A geological survey's own workshop needs a lunar rover test vehicle. Its astronauts and geologists will rehearse traverses on a field of loose volcanic cinder and map its magnetism as they go. One person in a pressure suit drives. He must see the ground just ahead of the wheels, and steers with one gloved hand on a small controller, as he would on the Moon.

The vehicle carries a magnetometer whose sensor must stay clear of the vehicle's own iron. A 3U recorder, an 8U navigation unit and a 2U radio fit EIA-310 racks. The magnetometer console has a 300 x 210 mm face and needs a 7U panel. All four are 190 mm deep and are worked from the vehicle's left side. They need supply that the vehicle's drive and steering cannot disturb. The driver, and anyone standing behind the vehicle, must each be able to stop it.

Work is outdoors, in dust and sun, four hours at a time away from camp. The workshop builds and repairs the vehicle itself.

| Need | Target or limit |
|---|---|
| Quantity | 1 a year |
| Suited driver | 180 kg |
| Load on an open rear deck | 170 kg |
| Extra load at the sensor | 2 kg |
| Empty mass | at most 1,600 kg |
| Shed door, wheels straight, sensor and its carrier off | 2.0 m wide, 2.1 m high |
| Ground clearance, standing | at least 300 mm |
| Laden climb on cinder | 20 degrees |
| Speed on the level | at least 15 km/h |
| Turning circle over the tyres | at most 15 m |
| One wheel on a 200 mm rock | all four wheels stay loaded |
| Sensor to the vehicle's nearest iron | at least 3.5 m |
| Sensor height, adjustable by | at least 0.9 m |
| Instruments, running time | 4 h |
| Roll-over load on top of the driver's guard | 17 kN |

## Design

**What the cinder field asks**

I plan for 1,400 kg empty and about 350 kg of load: 1,750 kg, or 17.2 kN. On a 20 degree slope, gravity takes 17.2 x sin 20 = 5.9 kN. Rolling in cinder, at a tenth of the load, takes 1.6 kN. The wheels must therefore push with 7.5 kN. For jolts I take three times the static load on frame and boom.

**1. Petrol drive, with the sensor far ahead**

Battery drive would keep a large iron engine away from the magnetometer. But level cinder at 10 km/h takes 1.7 kN x 2.8 m/s = 4.8 kW, or 19 kWh in four hours. At 30 Wh/kg that is over 600 kg of lead-acid cells. A petrol engine wins, and distance deals with its iron. At 75% efficiency in the gears and 15% in the engine, those 19 kWh take about 19 l of the tank's 36 l; the rest is for climbs.

A towed sensor would drag on rocks and hinder reversing. A boom over the driver's head does neither.

**2. Driver at the nose, engine behind him, instruments behind the engine**

A driver behind the engine would look over a body 1,360 mm high. At the nose he sees the ground; how near the wheels, past rails and controls, must still be drawn. His legs pass over a low front beam, and the seat pan lies between the rails at 695 mm. This leaves 978 mm from the cushion to the underside of the hoop.

Two main rails of 50.8 x 152.4 x 5 mm box run the whole length. With all the weight spread between the axles, each rail bends with 17.2 kN x 3.0 m / 8 / 2 = 3.2 kN m. That is about 50 MPa, or 150 MPa in a jolt, within S235. Lower side trusses carry the wishbone beams and skid plate.

**3. Bought beam axles on wishbones and coils**

Independent suspension would need eight links and four jointed drive shafts of our own. Truck axles come complete with differentials, hubs and brakes. Leaf springs would have to resist the axle's driving torque as well as carry load. Here a welded wishbone takes that torque to one ball, 920 mm from the axle. A Panhard rod holds the axle sideways, and two coil-over dampers carry the load.

With one wheel on a 200 mm rock, an axle tilts 7.4 degrees to the ground. The two axles share this, 3.7 degrees each. The dampers, 420 mm from the middle, move 27 mm, and their 35 N/mm springs change by 950 N. Each wheel's load shifts by 2 x 950 x 420 / 1,540 = 520 N, out of about 4,300 N.

**4. Gearing and tyres for loose ground**

The engine gives 150 N m. First gear 2.8, low range 2.5 and axles 5.4 make 37.8 to 1. At 75% efficiency the wheels get 4,250 N m, or 9.4 kN at a 450 mm radius, against the 7.5 kN needed. At 100 rpm the wheels give 17 km/h in this lowest gear.

The 900 x 270 mm bar-lug tyres run at 70 kPa. Each rim is two identical spun halves bolted to a 9.53 mm disc, so one mandrel serves all eight halves and the tyre needs no press to fit. Only the bolt heads hold the inner half against the tyre, so thirty M8 bolts stand close together near its bend.

**5. Steering by a stick**

A 750 W motor at 3,000 rpm gives 2.39 N m. Through 1,000 to 1 at 38% efficiency, the drop arm gets about 900 N m. I estimate up to 890 N m to turn the wheels at a standstill, so the margin is almost nil; the 1,270 N m peak is for short use. The self-locking worm holds the wheels without power.

At full swing the drag link's lever on the 160 mm drop arm shrinks to 124 mm, so the peak puts 10.2 kN into the link. Its 25.4 x 5.7 mm tube buckles at 56 kN over 830 mm.

An amplifier compares two potentiometers, one on the stick and one on the gear. If either reads out of range, the wheels stay as they are, and a dashboard switch steers instead.

**6. An aluminium boom**

The boom has three aluminium tubes: 82.55 x 6.35, 63.5 x 3.2 and 44.45 x 1.6 mm. It thins as the bending moment falls. With 2 kg extra at the head I estimate 600 N m at the root: 22 MPa. The middle tube has more where it leaves the root sleeve: about 250 N m, or 29 MPa. Welding softens this alloy, which is one reason for the thick root. Acetal and brass hold the sensor.

At its lowest setting the sensor's middle is about 3.9 m from the steel nose guards. Pin holes 5 and 10 degrees higher raise it by up to 1.0 m. A self-locking screw jack lifts the boom, 20 handwheel turns for 10 degrees, and holds it while the pin is moved. For driving, the boom is clamped to the cage.

**7. Instruments apart from heat, fuel and starting current**

Two bays of 10U hold 3U + 7U and 8U + 2U. A bulkhead with a heat mat and a floor with a tunnel close them off from engine and tank. Their own 80 Ah battery feeds about 158 W through a converter. Allowing 85% efficiency, 960 Wh lasts 5.2 h on paper. The bays' vent slots still need dust filters, and their heat in full sun must be worked out.

Stop buttons on the dashboard and at the tail are in series. Either one drops the ignition and the steering supply. The brakes are hydraulic and still work, but only for the driver: above about 6 degrees of slope the vehicle can roll on after the tail button is pressed. The stop circuit needs a spring-applied brake, which isn't in the model yet.

**8. Roll-over guard**

The hoop is 63.5 x 7.94 mm S355 tube, bent in one piece. Its plastic moment is 8.76 kN m, so the 600 mm top bar collapses at 8 x 8.76 / 0.6 = 117 kN. Two braces run back to the body frame.

A push from the side sets the tube's size. A 44.45 x 4.76 mm tube, with 2.67 kN m, would hold the load on top. But its legs are 884 mm from foot to top bar, and pushed sideways it collapses at 4 x 2.67 / 0.884 = 12.1 kN even on rigid feet, less than the vehicle's 17.2 kN. Rigid feet would also twist the rails. I therefore count the feet as hinges: the hoop alone then bears 2 x 8.76 / 0.884 = 19.8 kN. The vehicle's weight pulls one foot with 17.2 x 0.884 / 0.6 = 25 kN, or 6.3 kN on each of its four M10 bolts. Should a foot hold stiffly, the pad under it bends before the bolts part.

**How one vehicle is made**

No tooling beyond the rim mandrel pays for itself.

- Frame, body ribs and links: stock tube, sawn, mitred and drilled. Most tubes that welding closes get a 4 mm vent. Crush sleeves stand where bolts go through the cross tubes, lower rails and roof bows.
- Brackets, decks and floors: laser-cut S235, folded where needed, then welded.
- Outer panels: 1.9 mm 5052 aluminium, screwed on so that they come off for service.
- Hoop, braces, nose guards and exhaust pipes: bent tube, with one radius per piece.
- Wishbones, hoop and steering parts: S355.
- Boom sleeves, bushes and pivot pins: turned.
- Bought: axles, engine and gearboxes, dampers, propeller shafts, steering gear, jack, tyres, instruments and electrics, except the steering amplifier's board.

**Order of assembly**

1. Weld the frame on a level table; drill, tap and paint.
2. Weld the wishbones to the axles, fit arms, links and dampers, and hang the axles.
3. Fit steering gear, drop arm and drag link.
4. Lower in engine, gearbox and transfer case as one unit; connect the shafts.
5. Fit skid plate, radiator and tank, then electrics, controls and seat.
6. Set on the body frame, and slide in the instruments from the left.
7. Fit roof, batteries, cage, boom base, side panels, boom and wheels.

The starter battery's cables run along the left rail and most others along the right, through grommets. Brake hoses have slack at the axles. Instrument leads have loops, so a unit can be drawn out and unplugged. A roof hatch opens over the engine.

**Check against the brief**

| Target | Verdict |
|---|---|
| One vehicle | met: no product-specific press tools or moulds |
| Driver 180 kg | to be tested: the seat pan's free front edge needs a proof load, and a rib if it bends |
| Deck 170 kg | to be tested: one deck beam alone takes it at about 56 MPa in a 3 g jolt, but the 3.04 mm sheet between the beams needs a proof load, and another beam if it sags |
| 2 kg at the sensor | to be tested: static stress is low, but the boom may ring on rough ground |
| Mass 1,600 kg | estimated 1,400 kg; to be weighed |
| Shed door 2.0 x 2.1 m | met: 1.81 m over the tyres, about 1.86 m over the boom clamp |
| Clearance 300 mm | met: 334 mm under the lowest steering bolts, less about 15 mm of tyre squash (4,300 N / 70 kPa / 270 mm gives 230 mm of contact), so 319 mm; losing the rest would take 6.5 kN on one wheel; the brake drums hang lower, but inside the rims |
| 20 degree climb | to be tested: the force is there, 9.4 against 7.5 kN, but the grip in cinder is unknown; it must reach 7.5 / 16.2 = 0.46, or the tyres must change |
| 15 km/h | met: 17 km/h |
| Circle 15 m | met: 13.6 m at a mean lock of 30 degrees |
| 200 mm rock | met: 520 N shift per wheel |
| Sensor 3.5 m from iron | met: 3.9 m to the nose guards; the boom's own stainless bolts, hardly magnetic, are 3.7 m away |
| Height range 0.9 m | met: 1.0 m |
| Instruments 4 h | to be tested: 5.2 h on paper, but drained at 15.5 A a new battery gives about 80% of its 80 Ah, or 4.1 h, and an old one less; a larger one must be fitted |
| Roll-over 17 kN | to be tested: the hoop's top bar holds, but it stands 230 mm behind the feet and, if they hinge, pushes 17 x 230 / 854 = 4.6 kN into the braces, which end on light body ribs; work these out first, and strengthen what yields |

Other weak spots, still open:

- Steering at a standstill has almost no spare torque. The reducer must go from 50:1 to 60:1, for 1,090 N m.
- With 2 kg extra at its head, I estimate that the boom rings at 1.9 Hz, close to the body's bounce of 1.4 to 1.7 Hz. Rough ground may excite it, so the boom needs a stay or a damper before release.

design.py (build123d, millimetres) builds the pieces and their assembly, and ends with product, the parts list, where each made piece names the folder of its shop programs. Its other words: bodies: what moves as one, the first standing still; joins: how the copies of a body hold; joints: a tree, each at 0 in the pose drawn; loops: pins that close a linkage; couples: gears, screws, belts and cables; rolls: how it runs on the floor; springs: their two ends; cables: drawn only; order: each copy with the way it comes from, and how far; show: about six seconds of the product at work; along: threaded on before the wire is fixed; carries: the load of its use; yearly: how many are made in a year; spec: the ratings, loads, sizes and flows of such a product; drives: what moves each axis; tools: tool points with their payload. Part 1 of 5:

FILE: design.py
"""A lunar rover test vehicle. x runs rearward from the front axle, the driver's left is -y."""
import math
from collections import namedtuple
from contextlib import contextmanager

from build123d import *


# ---------------------------------------------------------------- stock
T2, T3, T5, T6, T8, T10, T13, T16 = 1.9, 3.04, 4.76, 6.35, 7.94, 9.53, 12.7, 15.88
CLEAR = {3: 3.4, 4: 4.5, 5: 6, 6: 7, 8: 9, 10: 11, 12: 13, 16: 16.5, 20: 20.5}
PITCH = {3: 0.5, 4: 0.7, 5: 0.8, 6: 1, 8: 1.25, 10: 1.5, 12: 1.75, 16: 2, 20: 2.5, 24: 3}
EDGE_BREAK = 0.3  # milled or filed on the free edges of cut metal; it is drawn on the roofs, seat back and skid plate only
VENT = 4  # lets the air out of a tube that is welded shut
Box_ = namedtuple("Box_", "w h wall r")
Tube = namedtuple("Tube", "d wall")
RAIL_BOX, LOW_BOX, BEAM_BOX = Box_(50.8, 152.4, 5, 8), Box_(50.8, 50.8, 5, 8), Box_(38.1, 63.5, 5, 6)
TRUSS_BOX, RIB_BOX = Box_(38.1, 38.1, 2.5, 4), Box_(25.4, 25.4, 5, 5.5)
HOOP_TUBE, BRACE_TUBE, GUARD_TUBE = Tube(63.5, 7.94), Tube(31.75, 2.5), Tube(25.4, 3)
ARM_TUBE, LINK_TUBE, PIPE_TUBE, NECK_TUBE = Tube(63.5, 4), Tube(25.4, 5.7), Tube(44.45, 1.6), Tube(50.8, 1.6)
ROOT_TUBE, MIDDLE_TUBE, TIP_TUBE = Tube(82.55, 6.35), Tube(63.5, 3.2), Tube(44.45, 1.6)
CRUSH_TUBE = {6: Tube(9.525, 1.4), 8: Tube(12.7, 1.8)}  # sleeves that keep a through bolt from crushing a box section
SIDES = (-1, 1)
UP, DOWN, FORE, AFT, LEFT, RIGHT = (Vector(v) for v in ((0, 0, 1), (0, 0, -1), (-1, 0, 0), (1, 0, 0), (0, -1, 0), (0, 1, 0)))

# ---------------------------------------------------------------- axes
WHEELBASE, TRACK, TYRE_D, TYRE_W = 3000, 1540, 900, 270
AXLE_Z = TYRE_D / 2
KINGPIN_Y = 640
BALL_X, BALL_Z = 920, 560  # each axle swings and rolls about this ball
TRAVEL, ROLL, DROP_SWING = 100, 10, 35  # the drop arm's swing steers the two wheels by a mean 30 degrees each way
SWING = round(math.degrees(math.asin(TRAVEL / BALL_X)), 1)
AXLE_RATIO, LOW_RANGE, FIRST_GEAR, PLANET_RATIO, WORM_RATIO = 5.4, 2.5, 2.8, 50, 20
BOOM_PIVOT, BOOM_RISE, BOOM_STEPS, BOOM_LIMIT = Vector(1700, 0, 1405), 13.5, (0, 5, 10), 25

# ---------------------------------------------------------------- frame
NOSE_X, TAIL_X, FRAME_Y, RAIL_Z0 = -440, 3400, 350, 710
RAIL_Z1, RAIL_Y, RAIL_IN = RAIL_Z0 + RAIL_BOX.h, FRAME_Y - RAIL_BOX.w / 2, FRAME_Y - RAIL_BOX.w
FRAME_MID = (NOSE_X + TAIL_X) / 2
SILL_SCREWS = [FRAME_MID + d for d in (-1020, -470, 0, 470, 1020)]
CLIP_X, CLIP_Z = [FRAME_MID + s * d for d in (150, 450, 830, 1450) for s in SIDES], 838
BEAM_SCREW_Y, TUBE_SCREW_Y = 60, 200
LOWER_Z, LOWER_X0, TRUSS_SLOPE = 490, 330, 60
BEAM_X = 1000  # the wishbone's cross beam, between two uprights
UPRIGHT_X = (550, BEAM_X, WHEELBASE / 2, WHEELBASE - BEAM_X, WHEELBASE - 550)
FLOOR_TUBE_X, FLOOR_Z, FLOOR_T = (80, 375), 755, 2.66
STUB_Y = 212  # between its two stubs the front beam is low, and the driver's legs pass over it
CROSS_Z, RADIATOR_X = 854, 431  # the top of the upper cross tubes
DECK_X0, DECK_Y = 2640, 322
CARGO_AT, CARGO_PITCH, CARGO_HOLES, LASHING, LASHING_RISE = (3130, 140), 100, (4, 3), (380, 610), 24  # M10 holes and lashing eyes for the deck's load
FIREWALL, SHIELD_X, SHIELD_L, SHIELD_Y, SHIELD_Z = (360, 150), 850, 750, 270, (755, 828)
NOSE_Z0, NOSE_RETURN, NOSE_IN = 390, 70, RAIL_BOX.r
SHELF_X1, SHELF_Z, SHELF_BEND, SHELF_NOTCH = -250, 630, 12, (-308, -60)  # the notch passes the steering motor
SHELF_X0, NOSE_Y = NOSE_X + NOSE_IN + T3, FRAME_Y - NOSE_IN
GUARD_Y, GUARD_BEND, GUARD_TOP, GUARD_LOW = 230, 51, 843, 440
GUARD_PATH = [(0, 0, GUARD_TOP - GUARD_LOW), (-290, 0, GUARD_TOP - GUARD_LOW), (-490, 0, 230), (-490, 0, 0), (NOSE_IN, 0, 0)]
FOOT_Z, FOOT_LENGTH, FOOT_Y = GUARD_LOW + GUARD_TUBE.d / 2, 400, 240
CONSOLE_X, CONSOLE_Y, CONSOLE_LEAN, DASH_Z = -540, 195, 15, 1100
STEP_X0, STEP_WIDTH, STEP_DEPTH, STEP_Z0, STEP_Z1, TREAD_LENGTH = 1390, 160, 160, 380, 850, 280
PAD, PAD_HOLES, HOOP_X, HOOP_Y = 100, 70, -215, 300
CONTROL_X, SHIFTER_X, CONTROL_Y, CONTROL_PAD, CONTROL_HOLES = -358, -70, 300, (130, 100), (100, 70)

# ---------------------------------------------------------------- suspension and steering
AXLE_TUBE_D, BRAKE_Y, DIFF_R, PINION_X = 76.2, 700, 108, 250
EYE_W, BIG_EYE_W = 40, 50  # across the balls of the rod ends and of the wishbone's eye
FORK_PLAY = 0.6  # two welded lugs stand so much wider than their ball, until the bolt draws them in
FORK_W, BIG_FORK_W = EYE_W + FORK_PLAY, BIG_EYE_W + FORK_PLAY
EYE_REACH, BIG_EYE_REACH, LINK_TAP = 42, 56, 45  # from a ball to the end of its tube, or to the foot of its eye
LUG_R, BIG_LUG_R = 24, 30
ARM_Y, EAR_GAP, HEEL_X, HEEL_SIZE = 310, 90, 52, (112, 100)
EYE_FOOT, APEX_Y, APEX_SIZE = (66, 40), 46, (180, 84)
APEX_X = BALL_X - BIG_EYE_REACH - T13
DAMPER_X, DAMPER_Y, DAMPER_Z0, DAMPER_Z1 = 110, 420, 395, 830
DAMPER_L, SPRING_SEAT, SPRING_TOP, SPRING_WIRE, SPRING_D, SPRING_COILS = DAMPER_Z1 - DAMPER_Z0, 102, 46, 11, 76, 9
TOWER_DROP, TOWER_CAP, BUMP_L = 35, (80, 126), 50
PANHARD_X, PANHARD_Y, PANHARD_Z, PANHARD_GAP, PANHARD_CAP = -105, 420, (615, 570), 56, (52, 76)  # it falls toward the axle, as the drag link does
CAP_Z, CAP_HOLES, ARM_REACH, ARM_OUT, ARM_ROOT, ARM_TIP = 90, 48, 180, 38, 84, 22
DOWEL_D, DOWEL_L, DOWELS = 12, 30, [(s * CAP_HOLES / 2, 0) for s in SIDES]
SLOT_PILOT, DOWEL_SLOT = 11, (14, DOWEL_D + 0.05)  # one dowel locates the arm; the other stands in a slot along their line, and only keeps it from turning
DRAG_SPACER = 6  # between the drag link's ball and its steering arm: the link passes under the arm at full droop and lock
TIE_Z, DRAG_Z, DROP_Z = AXLE_Z - CAP_Z + EYE_W / 2, AXLE_Z + CAP_Z - DRAG_SPACER - EYE_W / 2, 590
GEAR_X, GEAR_Y, GEAR_HOLES, GEAR_NOSE_D, DROP_REACH = -320, -150, (84, 124), 60, 160
SERRATIONS, SERRATION_TIP, SERRATION_ROOT, DROP_HUB = 24, 32, 29, 32  # as on the steering gear's output shaft
WORM_OFF, WORM_Z = 62, 32  # the worm and its motor, from the foot of the gear's output

# ---------------------------------------------------------------- wheels
RIM_T, RIM_BORE, RIM_FLAT, RIM_CONE, RIM_SEAT, RIM_DEPTH, RIM_R = T3, 160, 206, 62, 283, 112, 315
RIM_PROFILE = [(RIM_BORE, 0), (RIM_FLAT, 0), (RIM_SEAT - 3, RIM_CONE), (RIM_SEAT, RIM_DEPTH), (RIM_R, RIM_DEPTH + 12)]
DISC_R, DISC_BORE = 200, 100.6
RIM_PCD, RIM_SCREWS = 376, 30  # only the bolts' heads hold the inner half against the tyre, so they stand close together and near its bend
VALVE_D = 16  # for a TR15 valve
STUD_PCD, STUD_D, STUDS, SEAT_D, SEAT_CONE = 139.7, 12.7, 5, 20, 60  # five 1/2-20 studs on 5.5 inches, with 60 degree cone nuts
LUGS, LUG_HEIGHT, LUG_WIDTH, LUG_SWEEP = 18, 26, 34, 115

# ---------------------------------------------------------------- power train
ENGINE_X, CRANK_Z, BLOCK_L, CASE_X, CASE_L, IDLER_Z = 580, 790, 560, 1650, 180, 605
CASE_WALL, TEETH_END = 12, 150  # the teeth of the output pair end so far from the transfer case's front
PICKUP_D, PICKUP_PITCH, PICKUP_GAP, PICKUP_ANGLE = 16, 1.5, 1, 150  # the pulse pickup screws through the rear wall, and faces the idler's teeth on their pitch circle
PICKUP_NOSE = CASE_L - TEETH_END - PICKUP_GAP
MOUNT_X, MOUNT_Y, MOUNT_Z, MOUNT_H, FOOT_T = (740, 1730), 240, 770, 40, 12
BRACKET_W, BRACKET_L, BRACKET_H = 100, 104, 50
OUTPUT_X, YOKE, FLANGE_D, FLANGE_T, FLANGE_HOLES = (1600, 1915), 45, 116, 10, 66
BELT_X, BELT_W, BELT_T = -28, 10, 5
PULLEYS = {"crank": (0, 0, 65), "fan": (0, 300, 55), "alternator": (-215, 210, 35)}
PIPE_X, PIPE_Y, MANIFOLD_Z, MUFFLER_Z, MUFFLER_X, MUFFLER_L, PIPE_BEND, PIPE_HOLES = 950, 208, 890, 680, 1150, 340, 89, 84
DOWN_PIPE_PATH = [(0, 0, 0), (0, 0, MUFFLER_Z - MANIFOLD_Z), (MUFFLER_X - PIPE_X, 0, MUFFLER_Z - MANIFOLD_Z)]
TAIL_PIPE_PATH = [(0, 0, 0), (115, 0, 0), (260, 260, -90)]  # out through the right truss
HANGER_X, HANGER_Y, HANGER_Z, GASKET_T = 1400, 150, 765, 1.2
SHROUD_R, SHROUD_X, SCREEN_R, SCREEN_PCD, SCREEN_BORE, SLOT_W, SLOT_PITCH, SLOT_ROWS = 198, 91, 218, 416, 56, 8, 13, 27  # the fan's shroud and its guard
FAN_X, FAN_R = -91, 178  # 20 clear of core, shroud and guard
CORE_PAD, PAD_SPACER, STAY_X, STAY_Y, STAY_SIZE, STAY_HOLE = 6, 12, 446, 235, (68, 50), 20  # the radiator stands on two rubber pads, and two pins on its top stand in grommets
TANK_X, TANK_L, TANK_W, TANK_H, TANK_Z, TANK_R, TANK_LIP, TANK_FOOT = 2110, 450, 540, 170, 665, 6, 8, 50
NECK_X, NECK_Y, NECK_TOP, NECK_DIP = 2520, 60, 1375, 20  # the neck dips into the tank, so that a tenth of it stays empty
SUMP_D, SUMP_H, BAFFLE_GAP, BAFFLE_CORNER, BREATHER_X, BREATHER_Y, BREATHER_D = 100, 45, 150, 20, (50, 400), -20, 20
TANK_TUBE_X, TANK_MID, TANK_TOP = (TANK_X - T3 - 30, TANK_X + TANK_L + T3 + 30), TANK_X + TANK_L / 2, TANK_Z + TANK_H
SKID_X, SKID_L, SKID_Y, SKID_Z, SKID_HOLES = 1790, 260, 170, 350, 190

# ---------------------------------------------------------------- body
BODY_X0, ROOF_Z, BODY_Y, SILL_W = 400, 1360, 344, 38.1
RACK, RACK_W, RACK_OPENING, RACK_U, U_HOLES = 465.1, 482.6, 450, 44.45, (6.35, 22.225, 38.1)  # 19 inch rack, EIA-310
RACK_Z0, RACK_HIGH, RACK_RAIL_W, RACK_PLAY = 874, 10, 40, 0.8  # ten units high
BAY_X, BAY_W = (1800, 2360), 488  # a panel passes between the posts
RIB_X = (BODY_X0 + RIB_BOX.w / 2, 600, 1330, 1500, *(x + s * (BAY_W + RIB_BOX.w) / 2 for x in BAY_X for s in SIDES))
BODY_X1, POST_Y, RACK_Y = RIB_X[-1] + RIB_BOX.w / 2, BODY_Y - RIB_BOX.w / 2, BODY_Y - RIB_BOX.w
POST_Z, BOW_Z = RAIL_Z1 + T5, ROOF_Z - T2 - RIB_BOX.h
BULKHEAD_X, BAY_FLOOR_Y, TUNNEL_Y, TUNNEL_Z, MAT_T = RIB_X[3] + RIB_BOX.w / 2, 312, 120, 925, 12  # these shut the instruments off from engine and tank
TUNNEL_GROMMETS = ((2470, -70), (2200, 80))  # for the master switch's leads, and for signals
SIDE_SCREW_Z, END_SCREW_Z, ROOF_SCREW_Y = (925, 1100, 1265), (990, 1190), 285
ROOF_LIP, SEAM, ROOF_JOINT = 20, 1, RIB_X[3] - 8  # the two roof sheets meet on a bow
PANEL_Z0, PANEL_Z1 = RAIL_Z1 + SEAM, ROOF_Z - ROOF_LIP - SEAM
PANEL_JOINTS = (sum(RIB_X[3:5]) / 2, sum(BAY_X) / 2)  # each bay has a cover of its own
WINDOW_W = 432
WINDOWS = [(BAY_X[0], 1012, 1316), (BAY_X[0], 882, 978), (BAY_X[1], 1264, 1316), (BAY_X[1], 882, 1226)]
RACK_UNITS = {"Recorder": (BAY_X[0], 0, 3), "Navigation unit": (BAY_X[1], 0, 8), "Radio": (BAY_X[1], 8, 2)}  # its bay, the units under it, and its own
PANEL_UNITS, CONSOLE_Z, CONSOLE_SIZE, CONSOLE_HOLES = (3, 7), 1135, (300, 210), (330, 170)
VENT_SLOT, VENT_PITCH, SIDE_VENTS, REAR_VENTS = (280, 10), 22, ((800, 1100, 16), (1130, 1100, 16), (BAY_X[0], 990, 6)), (1160, 10)  # their middles and rows
GRILLE_W, GRILLE_Z0, GRILLE_Z1 = 590, 885, 1265
HATCH_X, HATCH_SIZE, HATCH_LAP, CLINCH_D = 965, (560, 440), 30, 6.4
LID_AT, LID_HOLE, LID_HOLES, NECK_HOLE = (480, -120), 100, 128, 59  # over the radiator's cap, and round the filler neck
MASTER_AT, REAR_GROMMETS, GROMMET_D, BUTTON_D = (-70, 1292), ((0, 895), (0, 955), (0, 1010)), 40, 22.3
ROOF_GROMMET = (1900, 130)

# ---------------------------------------------------------------- cage and driver's station
HOOP_Z, HOOP_TOP_X, HOOP_BEND, HOOP_KNEE = 1745, 15, 127, 110  # the braces meet the top bar between its bends
HOOP_FOOT_Z = RAIL_Z1 + T16 + T13
HOOP_HALF = [(0, 0), (0, HOOP_KNEE), (HOOP_TOP_X - HOOP_X, HOOP_Z - HOOP_FOOT_Z)]
HOOP_PATH = [(x, -HOOP_Y, z) for x, z in HOOP_HALF] + [(x, HOOP_Y, z) for x, z in HOOP_HALF[::-1]]
BRACE_Y, BRACE_BEND, BRACE_CORNER, BRACE_KNEE, BRACE_FOOT, BRACE_HOLES, CAGE_BAR_X = 155, 64, 390, 85, (50, 120), 84, 270
BRACE_DROP = HOOP_Z - ROOF_Z - T6
BRACE_PATH = [(0, 0, 0), (BRACE_CORNER - HOOP_TOP_X, 0, 0), (RIB_X[1] - HOOP_TOP_X, 0, BRACE_KNEE - BRACE_DROP), (RIB_X[1] - HOOP_TOP_X, 0, -BRACE_DROP)]
CLAMP_PLATE, CLAMP_HOLES = (68, 164), (48, 144)  # the boom is clamped to the cage bar for driving
SEAT_LEAN, SEAT_POST_Y, SEAT_POST_L, SEAT_W, SEAT_H, SEAT_WING, SEAT_LIFT = 15, 150, 540, 450, 520, 170, 50
SEAT_SCREWS, BACK_PAD, SEAT_PAD = (70, 515), (410, 430, 70), (410, 420, 40)
REST_W, REST_D, REST_T, REST_HOLES, REST_RISE = 80, 290, 130, 70, 735  # the pad stands behind the driver's helmet, 30 ahead of the back cushion's face
PAN_X, PAN_Y, PAN_Z, PAN_LIP, RAMP = -130, 233, 695, 50, 15  # the seat lies low between the rails, so that a helmet stays under the hoop
LAP_X, LAP_Z, LAP_REACH, LAP_TILT = -40, 765, 240, 40
DASH_W, DASH_H, DASH_TOP, DASH_BASE, DASH_FLANGE, DASH_LIP, DASH_HOLES, DASH_GROMMET_Y = 480, 80, 100, 140, 24, 18, (164, 400), 150
LINES_X, LINES_Y, LINES_Z, SHELF_GROMMET_Y = -365, 222, 485, 262  # the brake pipes pass gear shelf and nose on the left, the other lines on the right
PIPE_GUARD_X, PIPE_GUARD = (-745, -440), (30, 44)
DIALS = {"Gauge": (-70, 70), "Stop button": (180,), "Ignition switch": (0,), "Standby switch": (-180,)}
GAUGE_D, GYRO_HOLES = 52.5, 60
COVER_Y, COVER_SCREW_Y, COVER_NOTCH = 231, 221, (-362, 202)
PEDAL_X, PEDAL_Y, PEDAL_HOLES = -770, 105, 64
BRAKE_REACH, BRAKE_LEAN, BRAKE_SWING = 215, 8, 38  # 143 of stroke at the pad
TRAY_X, TRAY_UNITS = 250, {"Fuse box": (-195, 120), "Amplifier box": (-15, 176), "Motor controller": (180, 134)}  # y, and between two screws
BOARD, BOARD_HOLES, BOARD_T, BOARD_Z, TERMINAL_X = (90, 120), (80, 110), 1.6, 10, 20
BATTERY, BATTERY_X, BATTERY_Y, TRAY_H, STRAP_W, STRAP_T, STRAP_FOOT = (175, 260, 205), 2765, 165, 30, 38.1, 3, 30
SPONGE_T, SPONGE_GAP, CLAMP_R = 10, 7, 17  # the strap squeezes its pad by 30%
INVERTER, INVERTER_X, INVERTER_Y = (230, 170, 70), 3130, -130

# ---------------------------------------------------------------- boom, in its own frame: x from the pivot to the tip
BOOM_AXIS, BOOM_TAIL, ROOT_END, MIDDLE_END, TIP_END = 64, 80, 2400, 4900, 6190
SLEEVE_LIP, SLEEVE_PLAY, ROOT_SLEEVE_L, TIP_SLEEVE_L, SLEEVE_EDGE = 8, 0.3, 160, 140, 25
SET_R, SET_DIP, SET_D, PIVOT_D, PIN_PLAY = 310, 1, 16, 20, 0.1
SET_HOLE, SET_GRIP, SET_PULL = SET_D + 0.2, 120, 135  # the ball-lock pin has grip to spare over the cheeks
SIDE_PLAY, EAR_PLAY = 1.2, 0.5  # a side: between the welded cheeks, and between the jack's ears
BUSH_D, BUSH_L, BUSH_FLANGE, BUSH_LIP, BUSH_PRESS = 25, 10, 32, 3, 0.05
PLATE_Y = ROOT_TUBE.d / 2 + T6 / 2
CHEEK_Y = ROOT_TUBE.d / 2 + T6 + BUSH_LIP + SIDE_PLAY + T6 / 2
PIN_GRIP = 2 * CHEEK_Y + T6 + FORK_PLAY
PIVOT_HEAD, PIVOT_THREAD, PIVOT_LAND, RELIEF_D, RELIEF_W = (28, 6), 22, 2, 9.4, 3.15  # the land centres the washer
BASE_Y, BASE_HOLES_Y, BASE_OVER, CHEEK_R = 98, 80, 22, 26
JACK_FOOT, JACK_HEAD, JACK_LEAD, JACK_EAR = (360, -12), (640, -20), 2, (90, 20)  # forward of the pivot and below it, on the cheeks and on the boom
HEAD_SCREWS, SENSOR_SCREWS, HEAD_T = ((-45, 0), (-135, 0)), ((-75, -175), (-180, -120)), 6
HEAD_SHAPE = [(-45, 0, 22), (-135, 0, 22), (-195, -125, 26), (-62, -200, 26)]
PREAMP, PLUG_L, CABLE_HOLE = (150, 90, 85), 155, 12
BOOM_CABLE_X = (MIDDLE_END - 240, MIDDLE_END + 190, TIP_END - 370)


# ================================================================ features that many pieces share
Bar = namedtuple("Bar", "section length holes mitres", defaults=((), (0, 0)))
Bore = namedtuple("Bore", "at along d depth tapped", defaults=(False,))


def polar(r, degrees):
    return r * math.cos(math.radians(degrees)), r * math.sin(math.radians(degrees))


def tan(degrees):
    return math.tan(math.radians(degrees))


def grid(a, b):
    """Four places, a by b, round the origin."""
    return [(i * a / 2, j * b / 2) for i in SIDES for j in SIDES]


def circle_of(pcd, count, first=0):
    return [polar(pcd / 2, first + k * 360 / count) for k in range(count)]


def outline(*corners):
    """A sketch through corners (x, y), or (x, y, radius) where they are rounded."""
    with BuildSketch() as sketch:
        Polygon(*[c[:2] for c in corners], align=None)
        for x, y, r in (c for c in corners if len(c) == 3):
            fillet(sketch.vertices().sort_by_distance((x, y))[0], r)
    return sketch.sketch


def hull(*circles):
    """A sketch drawn taut round circles (x, y, r), given anticlockwise."""
    pairs = list(zip(circles, circles[1:] + circles[:1]))
    normals = [math.degrees(math.atan2(b[1] - a[1], b[0] - a[0]) - math.acos((a[2] - b[2]) / math.dist(a[:2], b[:2]))) for a, b in pairs]
    on = lambda c, angle: Vector(c[:2]) + Vector(polar(c[2], angle))
    with BuildSketch() as sketch:
        with BuildLine():
            for (a, b), before, after in zip(pairs, normals[-1:] + normals, normals):
                if a[2]:
                    ThreePointArc(on(a, before), on(a, before + (after - before) % 360 / 2), on(a, after))
                Line(on(a, after), on(b, after))
        make_face()
    return sketch.sketch


def folded(points, t, r=None):
    """The section of a folded sheet: one face runs through the points, the metal lies to their left, r is the inside radius."""
    r, points = r or t, [Vector(p) for p in points]
    lefts = [UP.cross(b - a).normalized() for a, b in zip(points, points[1:])]
    near, far = [], []
    for p, a, b in zip(points, lefts[:1] + lefts, lefts + lefts[-1:]):
        q, turn = p + (a + b) * (t / (1 + a.dot(b))), a.cross(b).Z
        radii = ((), ()) if abs(turn) < 1e-9 else ((r + t,), (r,)) if turn > 0 else ((r,), (r + t,))
        near.append((p.X, p.Y, *radii[0]))
        far.append((q.X, q.Y, *radii[1]))
    return outline(*near, *far[::-1])


def dressed(blank, t):
    """A folded sheet with the edges of its outline and of its openings broken; holes for screws, nuts and grommets stay as cut."""
    across = lambda edge: math.isclose(edge.length, t, abs_tol=0.01)
    with BuildPart() as sheet:
        add(blank)
        rims = [edge for face in sheet.faces() if any(map(across, face.edges())) for edge in face.edges() if not across(edge)]
        chamfer([edge for edge in rims if not edge.is_closed or 2 * edge.radius > NECK_HOLE + 1], EDGE_BREAK)
    return sheet.part


def holes(d, places):
    """Round holes in the open sketch."""
    with Locations(*places):
        Circle(d / 2, mode=Mode.SUBTRACT)


def rod(a, b, d, mode=Mode.ADD):
    """A round boss from a to b."""
    a, b = Vector(a), Vector(b)
    add(Solid.make_cylinder(d / 2, (b - a).length, Plane(a, z_dir=b - a)), mode=mode)


def drill(d, places, along, depth):
    """Holes into the open part."""
    for at in places:
        rod(at, Vector(at) + Vector(along) * depth, d, Mode.SUBTRACT)


def block(x, y, z, r=0, along=Axis.Z, mode=Mode.ADD):
    """A block between the limits x, y and z, its edges along one axis rounded."""
    solid = Solid.make_box(x[1] - x[0], y[1] - y[0], z[1] - z[0], Plane((x[0], y[0], z[0])))
    add(solid.fillet(r, solid.edges().filter_by(along)) if r else solid, mode=mode)


def turned(profile, at=(0, 0, 0), along=UP, mode=Mode.ADD):
    """Revolves a profile of (radius, height) about the line through at."""
    axis = Plane(at, z_dir=along)
    revolve(Plane(at, x_dir=axis.x_dir, z_dir=-axis.y_dir) * outline(*profile), Axis(at, along), mode=mode)


def ball(at, r, mode=Mode.ADD):
    with Locations(at):
        Sphere(r, rotation=(90, 0, 0), mode=mode)


def hexagon(across, z0, z1, mode=Mode.ADD):
    with BuildSketch(Plane.XY.offset(z0)) as sketch:
        RegularPolygon(across / 2, 6, major_radius=False)
    extrude(sketch.sketch, amount=z1 - z0, mode=mode)


def section_of(stock):
    with BuildSketch() as sketch:
        if isinstance(stock, Tube):
            Circle(stock.d / 2)
            Circle(stock.d / 2 - stock.wall, mode=Mode.SUBTRACT)
        else:
            RectangleRounded(stock.w, stock.h, stock.r)
            RectangleRounded(stock.w - 2 * stock.wall, stock.h - 2 * stock.wall, stock.r - stock.wall, mode=Mode.SUBTRACT)
    return sketch.sketch


def sawn(bar):
    """A length of tube along x from 0, mitred about z and drilled."""
    with BuildPart() as part:
        extrude(Plane.YZ.offset(-100) * section_of(bar.section), amount=bar.length + 200)
        for x, mitre, keep in zip((0, bar.length), bar.mitres, (Keep.TOP, Keep.BOTTOM)):
            split(bisect_by=Plane((x, 0, 0), z_dir=(1, -tan(mitre), 0)), keep=keep)
        for hole in bar.holes:
            drill(hole.d, [hole.at], hole.along, hole.depth)
    return part.part


def bent(points, stock, radius):
    """A tube bent through the points."""
    with BuildPart() as part:
        with BuildLine() as path:
            FilletPolyline(*points, radius=radius)
        sweep(Plane(points[0], z_dir=Vector(points[1]) - Vector(points[0])) * section_of(stock), path.wire())
    return part.part


def in_wall(stock, d, x, face, tapped=True, through=False, rise=0):
    """A hole at x in the wall of a tube that looks toward face."""
    half = stock.d / 2 if isinstance(stock, Tube) else (stock.h if face.Z else stock.w) / 2
    return Bore(tuple(AFT * x + face * half + UP * rise), tuple(-face), d, 2 * half if through else stock.wall + 4, tapped)


def vent(stock, x, face=DOWN):
    return in_wall(stock, VENT, x, face, tapped=False)


def cross_hole(stock, d, x, face=UP):
    return in_wall(stock, CLEAR[d], x, face, tapped=False, through=True)


def sleeved_holes(stock, d, places, face=UP):
    """For through bolts: the wall toward face is opened for a crush sleeve, which stands on the other wall."""
    return [hole for x in places for hole in (in_wall(stock, round(CRUSH_TUBE[d].d + 0.3, 1), x, face, tapped=False), cross_hole(stock, d, x, face))]


# ================================================================ frame
RAIL_L, END_L = TAIL_X - NOSE_X - RAIL_BOX.w, 2 * RAIL_Y
UPRIGHT_Z = LOWER_Z + TRUSS_BOX.h / 2
FOOT_TOP, FLOOR_TOP = FOOT_Z + T6, FLOOR_Z + FLOOR_T
CONSOLE_RISE = DASH_Z - T3 - FOOT_TOP
RAIL_X0, RAIL_MID = FRAME_MID - RAIL_L / 2, RAIL_Z0 + RAIL_BOX.h / 2
MAIN_RAIL = Bar(RAIL_BOX, RAIL_L, [in_wall(RAIL_BOX, 5, x - RAIL_X0, UP) for x in SILL_SCREWS] + [in_wall(RAIL_BOX, 5, x - RAIL_X0, LEFT, rise=CLIP_Z - RAIL_MID) for x in CLIP_X], (-45, 45))
REAR_BEAM = Bar(RAIL_BOX, END_L, [in_wall(RAIL_BOX, 5, END_L / 2 + s * BEAM_SCREW_Y, RIGHT) for s in SIDES], (-45, 45))
BEAM_STUB = Bar(RAIL_BOX, RAIL_Y - STUB_Y, (), (-45, 0))
LOW_Y, LOW_Z = STUB_Y - T5, RAIL_Z0 + LOW_BOX.h
FRONT_BEAM = Bar(LOW_BOX, 2 * LOW_Y, [in_wall(LOW_BOX, 5, LOW_Y + s * BEAM_SCREW_Y, UP) for s in SIDES])
LOWER_RAIL = Bar(TRUSS_BOX, WHEELBASE - 2 * LOWER_X0, sleeved_holes(TRUSS_BOX, 6, [SKID_X - LOWER_X0 + s * SKID_HOLES / 2 for s in SIDES], LEFT), (TRUSS_SLOPE / 2, -TRUSS_SLOPE / 2))
TRUSS_STRUT = Bar(TRUSS_BOX, (RAIL_Z0 - LOWER_Z) / polar(1, TRUSS_SLOPE)[1], (), (TRUSS_SLOPE / 2, TRUSS_SLOPE - 90))
UPRIGHT = Bar(TRUSS_BOX, RAIL_Z0 - UPRIGHT_Z, [vent(TRUSS_BOX, 140)])
WISHBONE_BEAM = Bar(BEAM_BOX, 2 * RAIL_Y - TRUSS_BOX.w, [vent(BEAM_BOX, 60)])
FLOOR_TUBE = Bar(TRUSS_BOX, 2 * RAIL_IN, [vent(TRUSS_BOX, 60)])
DECK_BEAM = Bar(BEAM_BOX, 2 * RAIL_IN, [vent(BEAM_BOX, 60)])
CROSS_TUBE = Bar(TRUSS_BOX, 2 * RAIL_IN, sleeved_holes(TRUSS_BOX, 6, [RAIL_IN + s * TUBE_SCREW_Y for s in SIDES]))
CONSOLE_LEG = Bar(GUARD_TUBE, CONSOLE_RISE / polar(1, CONSOLE_LEAN)[0], [vent(GUARD_TUBE, 60)], (CONSOLE_LEAN, CONSOLE_LEAN))
SEAT_POST = Bar(RIB_BOX, SEAT_POST_L, [cross_hole(RIB_BOX, 6, z, LEFT) for z in SEAT_SCREWS], (SEAT_LEAN, 0))
SEAT_BAR = Bar(RIB_BOX, 2 * SEAT_POST_Y + RIB_BOX.w)
FRAME_SLEEVE, BOW_SLEEVE = (Bar(CRUSH_TUBE[d], box.h - box.wall) for d, box in ((6, TRUSS_BOX), (8, RIB_BOX)))


def make_main_rail():
    return sawn(MAIN_RAIL)


def make_front_beam():
    return sawn(FRONT_BEAM)


def make_beam_stub():
    return sawn(BEAM_STUB)


def make_stub_cap():
    with BuildPart() as cap:
        with BuildSketch():
            RectangleRounded(RAIL_BOX.w, RAIL_BOX.h, RAIL_BOX.r)
        extrude(amount=T5)
    return cap.part


def make_rear_beam():
    return sawn(REAR_BEAM)


def make_lower_rail():
    return sawn(LOWER_RAIL)


def make_truss_strut():
    return sawn(TRUSS_STRUT)


def make_upright():
    return sawn(UPRIGHT)


def make_wishbone_beam():
    return sawn(WISHBONE_BEAM)


def make_floor_tube():
    return sawn(FLOOR_TUBE)


def make_deck_beam():
    return sawn(DECK_BEAM)


def make_cross_tube():
    return sawn(CROSS_TUBE)


def make_console_leg():
    return sawn(CONSOLE_LEG)


def make_seat_post():
    return sawn(SEAT_POST)


def make_seat_bar():
    return sawn(SEAT_BAR)


def make_frame_sleeve():
    return sawn(FRAME_SLEEVE)


def make_bow_sleeve():
    return sawn(BOW_SLEEVE)


def make_nose_guard():
    return bent(GUARD_PATH, GUARD_TUBE, GUARD_BEND)


def make_ball_lug():
    root = BEAM_X - BEAM_BOX.w / 2 - BALL_X
    half = BEAM_BOX.h / 2 - BEAM_BOX.r
    with BuildPart() as lug:
        with BuildSketch():
            add(hull((0, 0, BIG_LUG_R), (root, -half, 0), (root, half, 0)))
            holes(CLEAR[20], [(0, 0)])
        extrude(amount=T10 / 2, both=True)
    return lug.part


def make_tower_lug():
    root, top = FRAME_Y - DAMPER_Y, RAIL_Z1 - DAMPER_Z1
    with BuildPart() as lug:
        with BuildSketch():
            add(outline((root, -2 * TOWER_DROP), (root + 18, -TOWER_DROP, 10), (LUG_R + 2, -LUG_R - 2, 20), (LUG_R + 2, top), (root, top)))
            holes(CLEAR[16], [(0, 0)])
        extrude(amount=T6 / 2, both=True)
    return lug.part


def make_tower_cap():
    with BuildPart() as cap:
        with BuildSketch():
            RectangleRounded(*TOWER_CAP, 8)
        extrude(amount=T5)
    return cap.part


def make_panhard_hanger():
    under, side, top = RAIL_Z0 - PANHARD_Z[0], RAIL_BOX.w / 2, FLOOR_Z - PANHARD_Z[0] - 5
    with BuildPart() as hanger:
        with BuildSketch():
            add(outline((-LUG_R, -LUG_R, 20), (LUG_R, -LUG_R, 22), (side + 50, under, 20), (side + 35, top, 5), (side, top), (side, under), (-LUG_R, under)))
            holes(CLEAR[16], [(0, 0)])
        extrude(amount=T6 / 2, both=True)
    return hanger.part


def make_engine_bracket():
    half, root = BRACKET_W / 2, RAIL_IN - MOUNT_Y
    with BuildPart() as bracket:
        section = folded([(half, -BRACKET_H), (half, 0), (-half, 0), (-half, -BRACKET_H)], T5)
        extrude(Plane.XZ.offset(-root) * section, amount=BRACKET_L)
        drill(CLEAR[12], [(0, 0, 0)], DOWN, T5)
    return bracket.part


def make_gear_shelf():
    """It hangs from the two rails; z = 0 is its top."""
    rise = RAIL_Z0 - SHELF_Z
    with BuildPart() as shelf:
        section = folded([(RAIL_Y, rise), (RAIL_Y, 0), (-RAIL_Y, 0), (-RAIL_Y, rise)], T10, SHELF_BEND)
        extrude(Plane.YZ.offset(SHELF_X0) * section, amount=SHELF_X1 - SHELF_X0)
        block((SHELF_NOTCH[0], 0), (SHELF_NOTCH[1], 2 * FRAME_Y), (-T10, rise), 12, mode=Mode.SUBTRACT)
        drill(GEAR_NOSE_D + 0.5, [(GEAR_X, GEAR_Y, 0)], DOWN, T10)
        drill(CLEAR[12], [(GEAR_X + x, GEAR_Y + y, 0) for x, y in grid(*GEAR_HOLES)], DOWN, T10)
        drill(GROMMET_D, [(LINES_X, s * SHELF_GROMMET_Y, 0) for s in SIDES], DOWN, T10)
    return shelf.part


def make_nose_panel():
    with BuildPart() as panel:
        section = folded([(NOSE_RETURN, NOSE_Y), (0, NOSE_Y), (0, -NOSE_Y), (NOSE_RETURN, -NOSE_Y)], T3)
        extrude(section, amount=RAIL_Z0 - NOSE_Z0)
        drill(GROMMET_D, [(0, s * LINES_Y, LINES_Z - NOSE_Z0) for s in SIDES], AFT, T3)
    return panel.part


def make_foot_plate():
    with BuildPart() as plate:
        with BuildSketch():
            with Locations((-FOOT_LENGTH / 2, 0)):
                RectangleRounded(FOOT_LENGTH, 2 * FOOT_Y, 10)
            holes(6, [(PEDAL_X - NOSE_X - NOSE_IN, s * PEDAL_Y + k * PEDAL_HOLES / 2) for s in SIDES for k in SIDES])
        extrude(amount=T6)
    return plate.part


def make_pipe_guard():  # over both brake pipes, along the foot plate's left edge
    wide, high = PIPE_GUARD
    with BuildPart() as guard:
        extrude(Plane.YZ * folded([(wide, 0), (wide, high), (0, high)], T3), amount=PIPE_GUARD_X[1] - PIPE_GUARD_X[0])
    return guard.part


def make_dash_shelf():
    """Its edge toward the driver's knees is folded up."""
    edge = DASH_BASE / 2 + DASH_FLANGE
    with BuildPart() as shelf:
        extrude(Plane.XZ * folded([(edge + 2 * T3, DASH_LIP), (edge + 2 * T3, 0), (-edge, 0)], T3), amount=DASH_W / 2, both=True)
        drill(CLEAR[5], [(x, y, 0) for x, y in grid(*DASH_HOLES)], DOWN, T3)
        drill(GROMMET_D, [(0, DASH_GROMMET_Y, 0)], DOWN, T3)
    return shelf.part


def make_floor():
    x0, x1 = FLOOR_TUBE_X[0] - TRUSS_BOX.w / 2 + 5, FLOOR_TUBE_X[-1] + TRUSS_BOX.w / 2 - 5
    with BuildPart() as floor:
        with BuildSketch():
            with Locations(((x0 + x1) / 2, 0)):
                RectangleRounded(x1 - x0, 2 * RAIL_IN - 2, 6)
            holes(CLEAR[5], [(TRAY_X, y + s * apart / 2) for y, apart in TRAY_UNITS.values() for s in SIDES])
        extrude(amount=FLOOR_T)
    return floor.part


PAN_BACK, BEAM_BACK = FLOOR_TUBE_X[0] - TRUSS_BOX.w / 2, NOSE_X + RAIL_BOX.w
SLOPE = Pos(PAN_X, 0, PAN_Z) * Rot(0, RAMP, 0)  # the pan's lip and the gear cover rise along its -x
LIP_SCREWS = [SLOPE * Pos(15 - PAN_LIP, s * COVER_SCREW_Y, 0) for s in SIDES]


def on_ramp(x, above=0):
    return x, PAN_Z + (PAN_X - x) * tan(RAMP) + above


def make_seat_pan():
    back, (run, rise) = PAN_BACK - T3, polar(PAN_LIP, RAMP)
    with BuildPart() as pan:
        section = folded([(back, FLOOR_Z - 5), (back, PAN_Z), (PAN_X, PAN_Z), (PAN_X - run, PAN_Z + rise)], T3)
        extrude(Plane.XZ * section, amount=PAN_Y, both=True)
        drill(CLEAR[5], [at.position for at in LIP_SCREWS], -Plane(SLOPE).z_dir, T3)
    return pan.part


def make_seat_cheek():  # it carries the pan and one end of the lap belt
    low, top = PAN_Z - T3, LAP_Z + 26
    with BuildPart() as cheek:
        with BuildSketch():
            add(outline((PAN_BACK, low), (PAN_BACK, FLOOR_Z - 5), (LAP_X + 20, top, 30), (BEAM_BACK, top), (BEAM_BACK, RAIL_Z0 + 10), (PAN_X - PAN_LIP, low, 30)))
            holes(CLEAR[10], [(LAP_X, LAP_Z)])
        extrude(amount=T5 / 2, both=True)
    return cheek.part


def make_lashing_eye():
    with BuildPart() as eye:
        with BuildSketch():
            add(hull((0, 0, 20), (-28, -LASHING_RISE, 0), (28, -LASHING_RISE, 0)))
            holes(22, [(0, 0)])
        extrude(amount=T8 / 2, both=True)
    return eye.part


def make_firewall():  # between the driver's station and the crankshaft's pulley
    with BuildPart() as wall:
        with BuildSketch():
            RectangleRounded(*FIREWALL, 10, align=(Align.CENTER, Align.MAX))
        extrude(amount=T2)
    return wall.part


def make_heat_shield():  # between the exhaust and the cables on the right rail
    low, high = SHIELD_Z
    with BuildPart() as shield:
        extrude(Plane.YZ * folded([(RAIL_IN, low), (SHIELD_Y, low), (SHIELD_Y, high)], T2), amount=SHIELD_L)
    return shield.part


def make_hoop_pad():
    with BuildPart() as pad:
        with BuildSketch():
            RectangleRounded(PAD, PAD, 8)
            holes(10, grid(PAD_HOLES, PAD_HOLES))
        extrude(amount=T16)
    return pad.part


def make_control_pad():
    with BuildPart() as pad:
        with BuildSketch():
            RectangleRounded(*CONTROL_PAD, 8)
            holes(6, grid(*CONTROL_HOLES))
        extrude(amount=T8)
    return pad.part


STRAP_BEND = 4
STRAP_HOLES = BATTERY[0] + 2 * STRAP_T + STRAP_FOOT + 4
DECK_HOLES = [(BATTERY_X - DECK_X0 + k * STRAP_HOLES / 2, s * BATTERY_Y) for s in SIDES for k in SIDES] + [(INVERTER_X - DECK_X0 + k * (INVERTER[0] / 2 + 12), INVERTER_Y) for k in SIDES]
TRAY_W = BATTERY[1] + 2 * T2 + 1


def make_rear_deck():
    length = TAIL_X - RAIL_BOX.w - DECK_X0 + 14
    with BuildPart() as deck:
        with BuildSketch():
            with Locations((length / 2, 0)):
                RectangleRounded(length, 2 * DECK_Y, 6)
            holes(CLEAR[6], DECK_HOLES)
            with Locations((CARGO_AT[0] - DECK_X0, CARGO_AT[1])), GridLocations(CARGO_PITCH, CARGO_PITCH, *CARGO_HOLES):
                Circle(CLEAR[10] / 2, mode=Mode.SUBTRACT)
        extrude(amount=T3)
    return deck.part


def make_step_channel():
    with BuildPart() as channel:
        extrude(folded([(0, 0), (0, -STEP_DEPTH), (STEP_WIDTH, -STEP_DEPTH), (STEP_WIDTH, 0)], T3), amount=STEP_Z1 - STEP_Z0)
    return channel.part


def step_plate(length):
    with BuildPart() as plate:
        with BuildSketch():
            add(outline((-8, 0), (-8, -STEP_DEPTH - 8, 12), (length, -STEP_DEPTH - 8, 12), (length, 0)))
        extrude(amount=T6)
    return plate.part


def make_step_tread():
    return step_plate(TREAD_LENGTH)


def make_step_top():
    return step_plate(STEP_WIDTH + 8)


# ================================================================ suspension and steering
ARM_FROM, ARM_TO = Vector(HEEL_X + T13, ARM_Y, AXLE_Z), Vector(APEX_X, APEX_Y, BALL_Z)
ARM_ANGLE = (ARM_TO - ARM_FROM).get_angle(AFT)
WISHBONE_ARM = Bar(ARM_TUBE, (ARM_TO - ARM_FROM).length, [vent(ARM_TUBE, 80, LEFT)], (ARM_ANGLE, ARM_ANGLE))  # the vent is in the flank, and looks outward and down on either arm
PANHARD_ENDS = Vector(PANHARD_X, -RAIL_Y, PANHARD_Z[0]), Vector(PANHARD_X, PANHARD_Y, PANHARD_Z[1])
TIE_ENDS = tuple(Vector(-ARM_REACH, s * (KINGPIN_Y + ARM_OUT), TIE_Z) for s in (1, -1))
DRAG_ENDS = Vector(GEAR_X + DROP_REACH, GEAR_Y, DROP_Z - EYE_W / 2), Vector(-ARM_REACH, KINGPIN_Y + ARM_OUT, DRAG_Z)


def link_bar(ends):
    """A thick tube, tapped at both ends for its rod ends."""
    length = (ends[1] - ends[0]).length - 2 * EYE_REACH
    return Bar(LINK_TUBE, length, [Bore((0, 0, 0), tuple(AFT), 16, LINK_TAP, True), Bore((length, 0, 0), tuple(FORE), 16, LINK_TAP, True)])


PANHARD_ROD, TIE_ROD, DRAG_LINK = link_bar(PANHARD_ENDS), link_bar(TIE_ENDS), link_bar(DRAG_ENDS)


def make_wishbone_arm():
    return sawn(WISHBONE_ARM)


def make_panhard_rod():
    return sawn(PANHARD_ROD)


def make_tie_rod():
    return sawn(TIE_ROD)


def make_drag_link():
    return sawn(DRAG_LINK)


def make_arm_ear():
    half = HEEL_SIZE[1] / 2 - 2
    with BuildPart() as ear:
        with BuildSketch():
            add(outline((2, -half, 3), (HEEL_X, -half), (HEEL_X, half), (2, half, 3)))
            holes(AXLE_TUBE_D, [(0, 0)])
        extrude(amount=T10 / 2, both=True)
    return ear.part


def make_heel_plate():
    with BuildPart() as plate:
        with BuildSketch():
            RectangleRounded(*HEEL_SIZE, 6)
        extrude(amount=T13)
    return plate.part


def make_apex_plate():
    with BuildPart() as plate:
        with BuildSketch():
            RectangleRounded(*APEX_SIZE, 30)
        extrude(amount=T13)
    return plate.part


def make_damper_lug():
    eye = (DAMPER_X, DAMPER_Z0 - AXLE_Z)
    with BuildPart() as lug:
        with BuildSketch():
            add(hull((*polar(52, 40), 0), (*polar(36, 40), 0), (*polar(36, 250), 0), (*polar(52, 250), 0), (*eye, LUG_R)))
            holes(AXLE_TUBE_D, [(0, 0)])
            holes(CLEAR[16], [eye])
        extrude(amount=T6 / 2, both=True)
    return lug.part


def make_panhard_ear():
    top, half = PANHARD_Z[1] - EYE_W / 2 - T13 - AXLE_Z, PANHARD_CAP[0] / 2 - 4
    with BuildPart() as ear:
        with BuildSketch():
            add(outline(polar(30, 85), polar(52, 85), (PANHARD_X + half, top), (PANHARD_X - half, top), polar(54, 205), polar(30, 205)))
            holes(AXLE_TUBE_D, [(0, 0)])
        extrude(amount=T10 / 2, both=True)
    return ear.part


def make_panhard_cap():
    with BuildPart() as cap:
        with BuildSketch():
            RectangleRounded(*PANHARD_CAP, 10)
            holes(CLEAR[16], [(0, 0)])
        extrude(amount=-T13)
    return cap.part


def steering_arm_blank():
    corner = ARM_ROOT / 2 - 12
    with BuildPart() as arm:
        with BuildSketch():
            add(hull((corner, -corner, 12), (corner, corner, 12), (-ARM_REACH, ARM_OUT, ARM_TIP), (-corner, -corner, 12)))
            holes(CLEAR[12], grid(CAP_HOLES, CAP_HOLES))
            holes(DOWEL_D, DOWELS[:1])
            holes(SLOT_PILOT, DOWELS[1:])
            holes(CLEAR[16], [(-ARM_REACH, ARM_OUT)])
        extrude(amount=T16 / 2, both=True)
    return arm.part


def make_steering_arm():
    with BuildPart() as arm:
        add(steering_arm_blank())
        with BuildSketch(), Locations(DOWELS[1]):
            SlotOverall(*DOWEL_SLOT)
        extrude(amount=T16 / 2, both=True, mode=Mode.SUBTRACT)
    return arm.part


def serrations(play=0):
    return [polar((SERRATION_ROOT if k % 2 else SERRATION_TIP) / 2 - play, k * 180 / SERRATIONS) for k in range(2 * SERRATIONS)]


def drop_arm_blank():
    with BuildPart() as blank:
        with BuildSketch():
            add(hull((0, 0, DROP_HUB), (DROP_REACH, 0, ARM_TIP)))
            holes(SERRATION_ROOT - 0.5, [(0, 0)])
            holes(CLEAR[16], [(DROP_REACH, 0)])
        extrude(amount=T16)
    return blank.part


def make_drop_arm():
    with BuildPart() as arm:
        add(drop_arm_blank())
        extrude(outline(*serrations()), amount=T16, mode=Mode.SUBTRACT)
    return arm.part


# ================================================================ wheels
RIM_BEND = 6
CONE_FOOT, CONE_TOP = (Vector(r, 0, z).rotate(Axis.Z, 180 / RIM_SCREWS) for r, z in RIM_PROFILE[1:3])
VALVE_AT, VALVE_WAY = (CONE_FOOT + CONE_TOP) / 2, (CONE_TOP - CONE_FOOT).cross(UP.cross(CONE_FOOT)).normalized()


def make_rim_half():
    """Two of these, back to back, make a deep split rim; z = 0 is the face toward the disc."""
    with BuildPart() as rim:
        revolve(Plane.XZ * folded(RIM_PROFILE[::-1], RIM_T, RIM_BEND), Axis.Z)
        drill(CLEAR[8], [(x, y, 0) for x, y in circle_of(RIM_PCD, RIM_SCREWS)], DOWN, RIM_T)
        drill(VALVE_D, [VALVE_AT + VALVE_WAY], -VALVE_WAY, RIM_T + 2)
    return rim.part


STUD_HOLE, STUD_PLACES = STUD_D + 0.8, circle_of(STUD_PCD, STUDS)
SEAT_DEPTH = SEAT_D / 2 / tan(SEAT_CONE / 2)  # to the cone's point


def wheel_disc_blank():
    with BuildPart() as blank:
        with BuildSketch():
            Circle(DISC_R)
            holes(DISC_BORE, [(0, 0)])
            holes(STUD_HOLE, STUD_PLACES)
            holes(8, circle_of(RIM_PCD, RIM_SCREWS))
        extrude(amount=T10)
    return blank.part


def make_wheel_disc():
    with BuildPart() as disc:
        add(wheel_disc_blank())
        for x, y in STUD_PLACES:
            turned([(0, -SEAT_DEPTH), (SEAT_D / 2, 0), (0, 0)], (x, y, T10), mode=Mode.SUBTRACT)
    return disc.part

# ================================================================ exhaust, fan guard, tank and skid plate
FILLER_NECK = Bar(NECK_TUBE, NECK_TOP - TANK_TOP + NECK_DIP)


def make_down_pipe():
    return bent(DOWN_PIPE_PATH, PIPE_TUBE, PIPE_BEND)


def make_tail_pipe():
    return bent(TAIL_PIPE_PATH, PIPE_TUBE, PIPE_BEND)


def exhaust_joint(bore, thickness, bolt=CLEAR[8]):
    with BuildPart() as flange:
        with BuildSketch():
            add(hull((PIPE_HOLES / 2, 0, 13), (0, 12, 22), (-PIPE_HOLES / 2, 0, 13), (0, -12, 22)))
            holes(bore, [(0, 0)])
            holes(bolt, [(s * PIPE_HOLES / 2, 0) for s in SIDES])
        extrude(amount=-thickness)
    return flange.part


def make_exhaust_flange():
    return exhaust_joint(PIPE_TUBE.d + 0.3, T5)


def make_fan_guard():
    """One of two halves that meet round the fan's shaft; the slots are too narrow for a finger."""
    reach, rim, web = SHROUD_R - 4, SCREEN_BORE / 2 + 6, SLOT_PITCH - SLOT_W
    with BuildPart() as guard:
        with BuildSketch():
            Circle(SCREEN_R)
            holes(SCREEN_BORE, [(0, 0)])
            split(bisect_by=Plane.YZ.offset(SEAM))
            holes(CLEAR[5], [polar(SCREEN_PCD / 2, s * 45) for s in SIDES])
            for row in range(SLOT_ROWS):
                y = (row - SLOT_ROWS // 2) * SLOT_PITCH
                x0, x1 = rim if abs(y) < rim + web else 2 * web, round(math.sqrt(reach**2 - (abs(y) + SLOT_W / 2) ** 2))
                count = 2 if x1 > reach / 2 else 1
                with Locations(((x0 + x1) / 2, y)), GridLocations((x1 - x0 + web) / count, 1, count, 1):
                    SlotOverall((x1 - x0 + web) / count - web, SLOT_W, mode=Mode.SUBTRACT)
        extrude(amount=T2)
    return guard.part


def tank_half(openings):
    half = TANK_W / 2
    with BuildPart() as shell:
        extrude(Plane.YZ * folded([(half, 0), (half, TANK_H / 2), (-half, TANK_H / 2), (-half, 0)], T2, TANK_R), amount=TANK_L)
        for d, x, y in openings:
            drill(d, [(x, y, TANK_H / 2)], DOWN, T2)
    return shell.part


def make_tank_bottom():
    return tank_half([(SUMP_D - 6, TANK_L / 2, 0)])


def make_tank_top():
    return tank_half([(NECK_TUBE.d + 0.2, NECK_X - TANK_X, NECK_Y), (12, TANK_L / 2, 0), *((BREATHER_D, x, BREATHER_Y) for x in BREATHER_X)])


def make_tank_baffle():
    """Fuel and air pass at its cut corners."""
    with BuildPart() as baffle:
        with BuildSketch() as sketch:
            Rectangle(TANK_W - 2 * T2, TANK_H - 2 * T2)
            chamfer(sketch.vertices(), BAFFLE_CORNER)
        extrude(amount=T2 / 2, both=True)
    return baffle.part


def make_tank_end():
    foot = CROSS_Z - TANK_Z
    with BuildPart() as end:
        extrude(Plane.XZ * folded([(0, -TANK_LIP), (0, foot + T3), (-TANK_FOOT, foot + T3)], T3), amount=TANK_W / 2 + TANK_LIP, both=True)
        drill(CLEAR[6], [(TANK_TUBE_X[0] - TANK_X, s * TUBE_SCREW_Y, foot) for s in SIDES], UP, T3)
    return end.part


def make_filler_neck():
    return sawn(FILLER_NECK)


def skid_plate_blank():
    rise, edge = LOWER_Z - TRUSS_BOX.h / 2 - T3 - SKID_Z, RAIL_Y + TRUSS_BOX.w / 2
    half = [(SKID_Y, 0), (SKID_Y + rise, rise), (edge, rise)]
    with BuildPart() as skid:
        extrude(Plane.YZ * folded([(-y, z) for y, z in half[::-1]] + half, T3), amount=SKID_L / 2, both=True)
        drill(CLEAR[6], [(x, y, rise) for x, y in grid(SKID_HOLES, 2 * RAIL_Y)], UP, T3)
    return skid.part


def make_skid_plate():
    return dressed(skid_plate_blank(), T3)


# ================================================================ body; a post stands along its x, and its +y looks outward
POST_L, BOW_L, BODY_L = BOW_Z - POST_Z, 2 * BODY_Y, BODY_X1 - BODY_X0
SIDE_HOLES = [in_wall(RIB_BOX, 5, z - POST_Z, RIGHT) for z in SIDE_SCREW_Z]
END_HOLES = [in_wall(RIB_BOX, 5, z - POST_Z, face) for z in END_SCREW_Z for face in (UP, DOWN)]
ROOF_HOLES = [in_wall(RIB_BOX, 5, BODY_Y + s * ROOF_SCREW_Y, UP) for s in SIDES]
BRACE_BOLT_Y = [s * BRACE_Y + k * BRACE_HOLES / 2 for s in SIDES for k in SIDES]
POST, CORNER_POST = Bar(RIB_BOX, POST_L, SIDE_HOLES), Bar(RIB_BOX, POST_L, SIDE_HOLES + END_HOLES)
BOW = Bar(RIB_BOX, BOW_L, ROOF_HOLES)
BRACE_BOW = Bar(RIB_BOX, BOW_L, ROOF_HOLES + sleeved_holes(RIB_BOX, 8, [BODY_Y + y for y in BRACE_BOLT_Y]))
BOOM_BOW = Bar(RIB_BOX, BOW_L, ROOF_HOLES + sleeved_holes(RIB_BOX, 8, [BODY_Y + s * BASE_HOLES_Y for s in SIDES]))
BASE_RIBS = (RIB_X[2], RIB_X[5])
BRACE_BOLTS, BASE_BOLTS = [(RIB_X[1], y) for y in BRACE_BOLT_Y], [(x, s * BASE_HOLES_Y) for x in BASE_RIBS for s in SIDES]
HATCH_SCREWS = [(k * (HATCH_SIZE[0] + HATCH_LAP) / 2, s * (HATCH_SIZE[1] + HATCH_LAP) / 2) for k in (-1, 0, 1) for s in SIDES]
CLINCH_NUTS = [(HATCH_X + x, y) for x, y in HATCH_SCREWS] + [(LID_AT[0], LID_AT[1] + s * LID_HOLES / 2) for s in SIDES]


def make_post():
    return sawn(POST)


def make_corner_post():
    return sawn(CORNER_POST)


def make_bow():
    return sawn(BOW)


def make_brace_bow():
    return sawn(BRACE_BOW)


def make_boom_bow():
    return sawn(BOOM_BOW)


def make_sill():
    with BuildPart() as sill:
        with BuildSketch():
            Rectangle(BODY_L, SILL_W, align=(Align.MIN, Align.CENTER))
            holes(CLEAR[5], [(x - BODY_X0, RAIL_Y - BODY_Y + SILL_W / 2) for x in SILL_SCREWS])
        extrude(amount=T5 / 2, both=True)
    return sill.part


def make_rack_rail():
    """Tapped M5 at every hole of EIA-310; x = 0 is the line of the holes, and the opening lies toward -x."""
    edge = (RACK_OPENING - RACK) / 2
    with BuildPart() as rail:
        with BuildSketch():
            with Locations((edge, 0)):
                Rectangle(RACK_RAIL_W, RACK_HIGH * RACK_U, align=(Align.MIN, Align.MIN))
            holes(5, [(0, u * RACK_U + hole) for u in range(RACK_HIGH) for hole in U_HOLES])
        extrude(amount=T5 / 2, both=True)
    return rail.part


def rack_screws(units):
    """The outermost holes of a panel so many units high, from the middle of its foot."""
    return [(s * RACK / 2, z) for s in SIDES for z in (U_HOLES[0], units * RACK_U - U_HOLES[0])]


def cross_wall(half, top, thickness):
    """It stands on the sills, over the gearbox's tunnel."""
    with BuildPart() as wall:
        with BuildSketch():
            add(outline((-half, POST_Z), (-TUNNEL_Y, POST_Z), (-TUNNEL_Y, TUNNEL_Z, T2), (TUNNEL_Y, TUNNEL_Z, T2), (TUNNEL_Y, POST_Z), (half, POST_Z), (half, top, 3), (-half, top, 3)))
        extrude(amount=thickness)
    return wall.part


def make_bulkhead():
    return cross_wall(BODY_Y - SEAM, ROOF_Z - T2 - SEAM, T2)


def make_bay_floor():
    half = [(TUNNEL_Y, TUNNEL_Z), (TUNNEL_Y, POST_Z), (BAY_FLOOR_Y, POST_Z)]
    with BuildPart() as floor:
        extrude(Plane.YZ.offset(BULKHEAD_X + T2) * folded([(-y, z) for y, z in half[::-1]] + half, T2), amount=BODY_X1 - BULKHEAD_X - T2)
        drill(NECK_HOLE, [(NECK_X, NECK_Y, TUNNEL_Z)], UP, T2)
        drill(GROMMET_D, [(x, y, TUNNEL_Z) for x, y in TUNNEL_GROMMETS], UP, T2)
    return floor.part


def make_radiator_stay():
    with BuildPart() as stay:
        with BuildSketch():
            with Locations((BODY_X0 + RIB_BOX.r - STAY_X, 0)):
                RectangleRounded(*STAY_SIZE, 6, align=(Align.MIN, Align.CENTER))
            holes(STAY_HOLE, [(0, 0)])
        extrude(amount=-T3)
    return stay.part
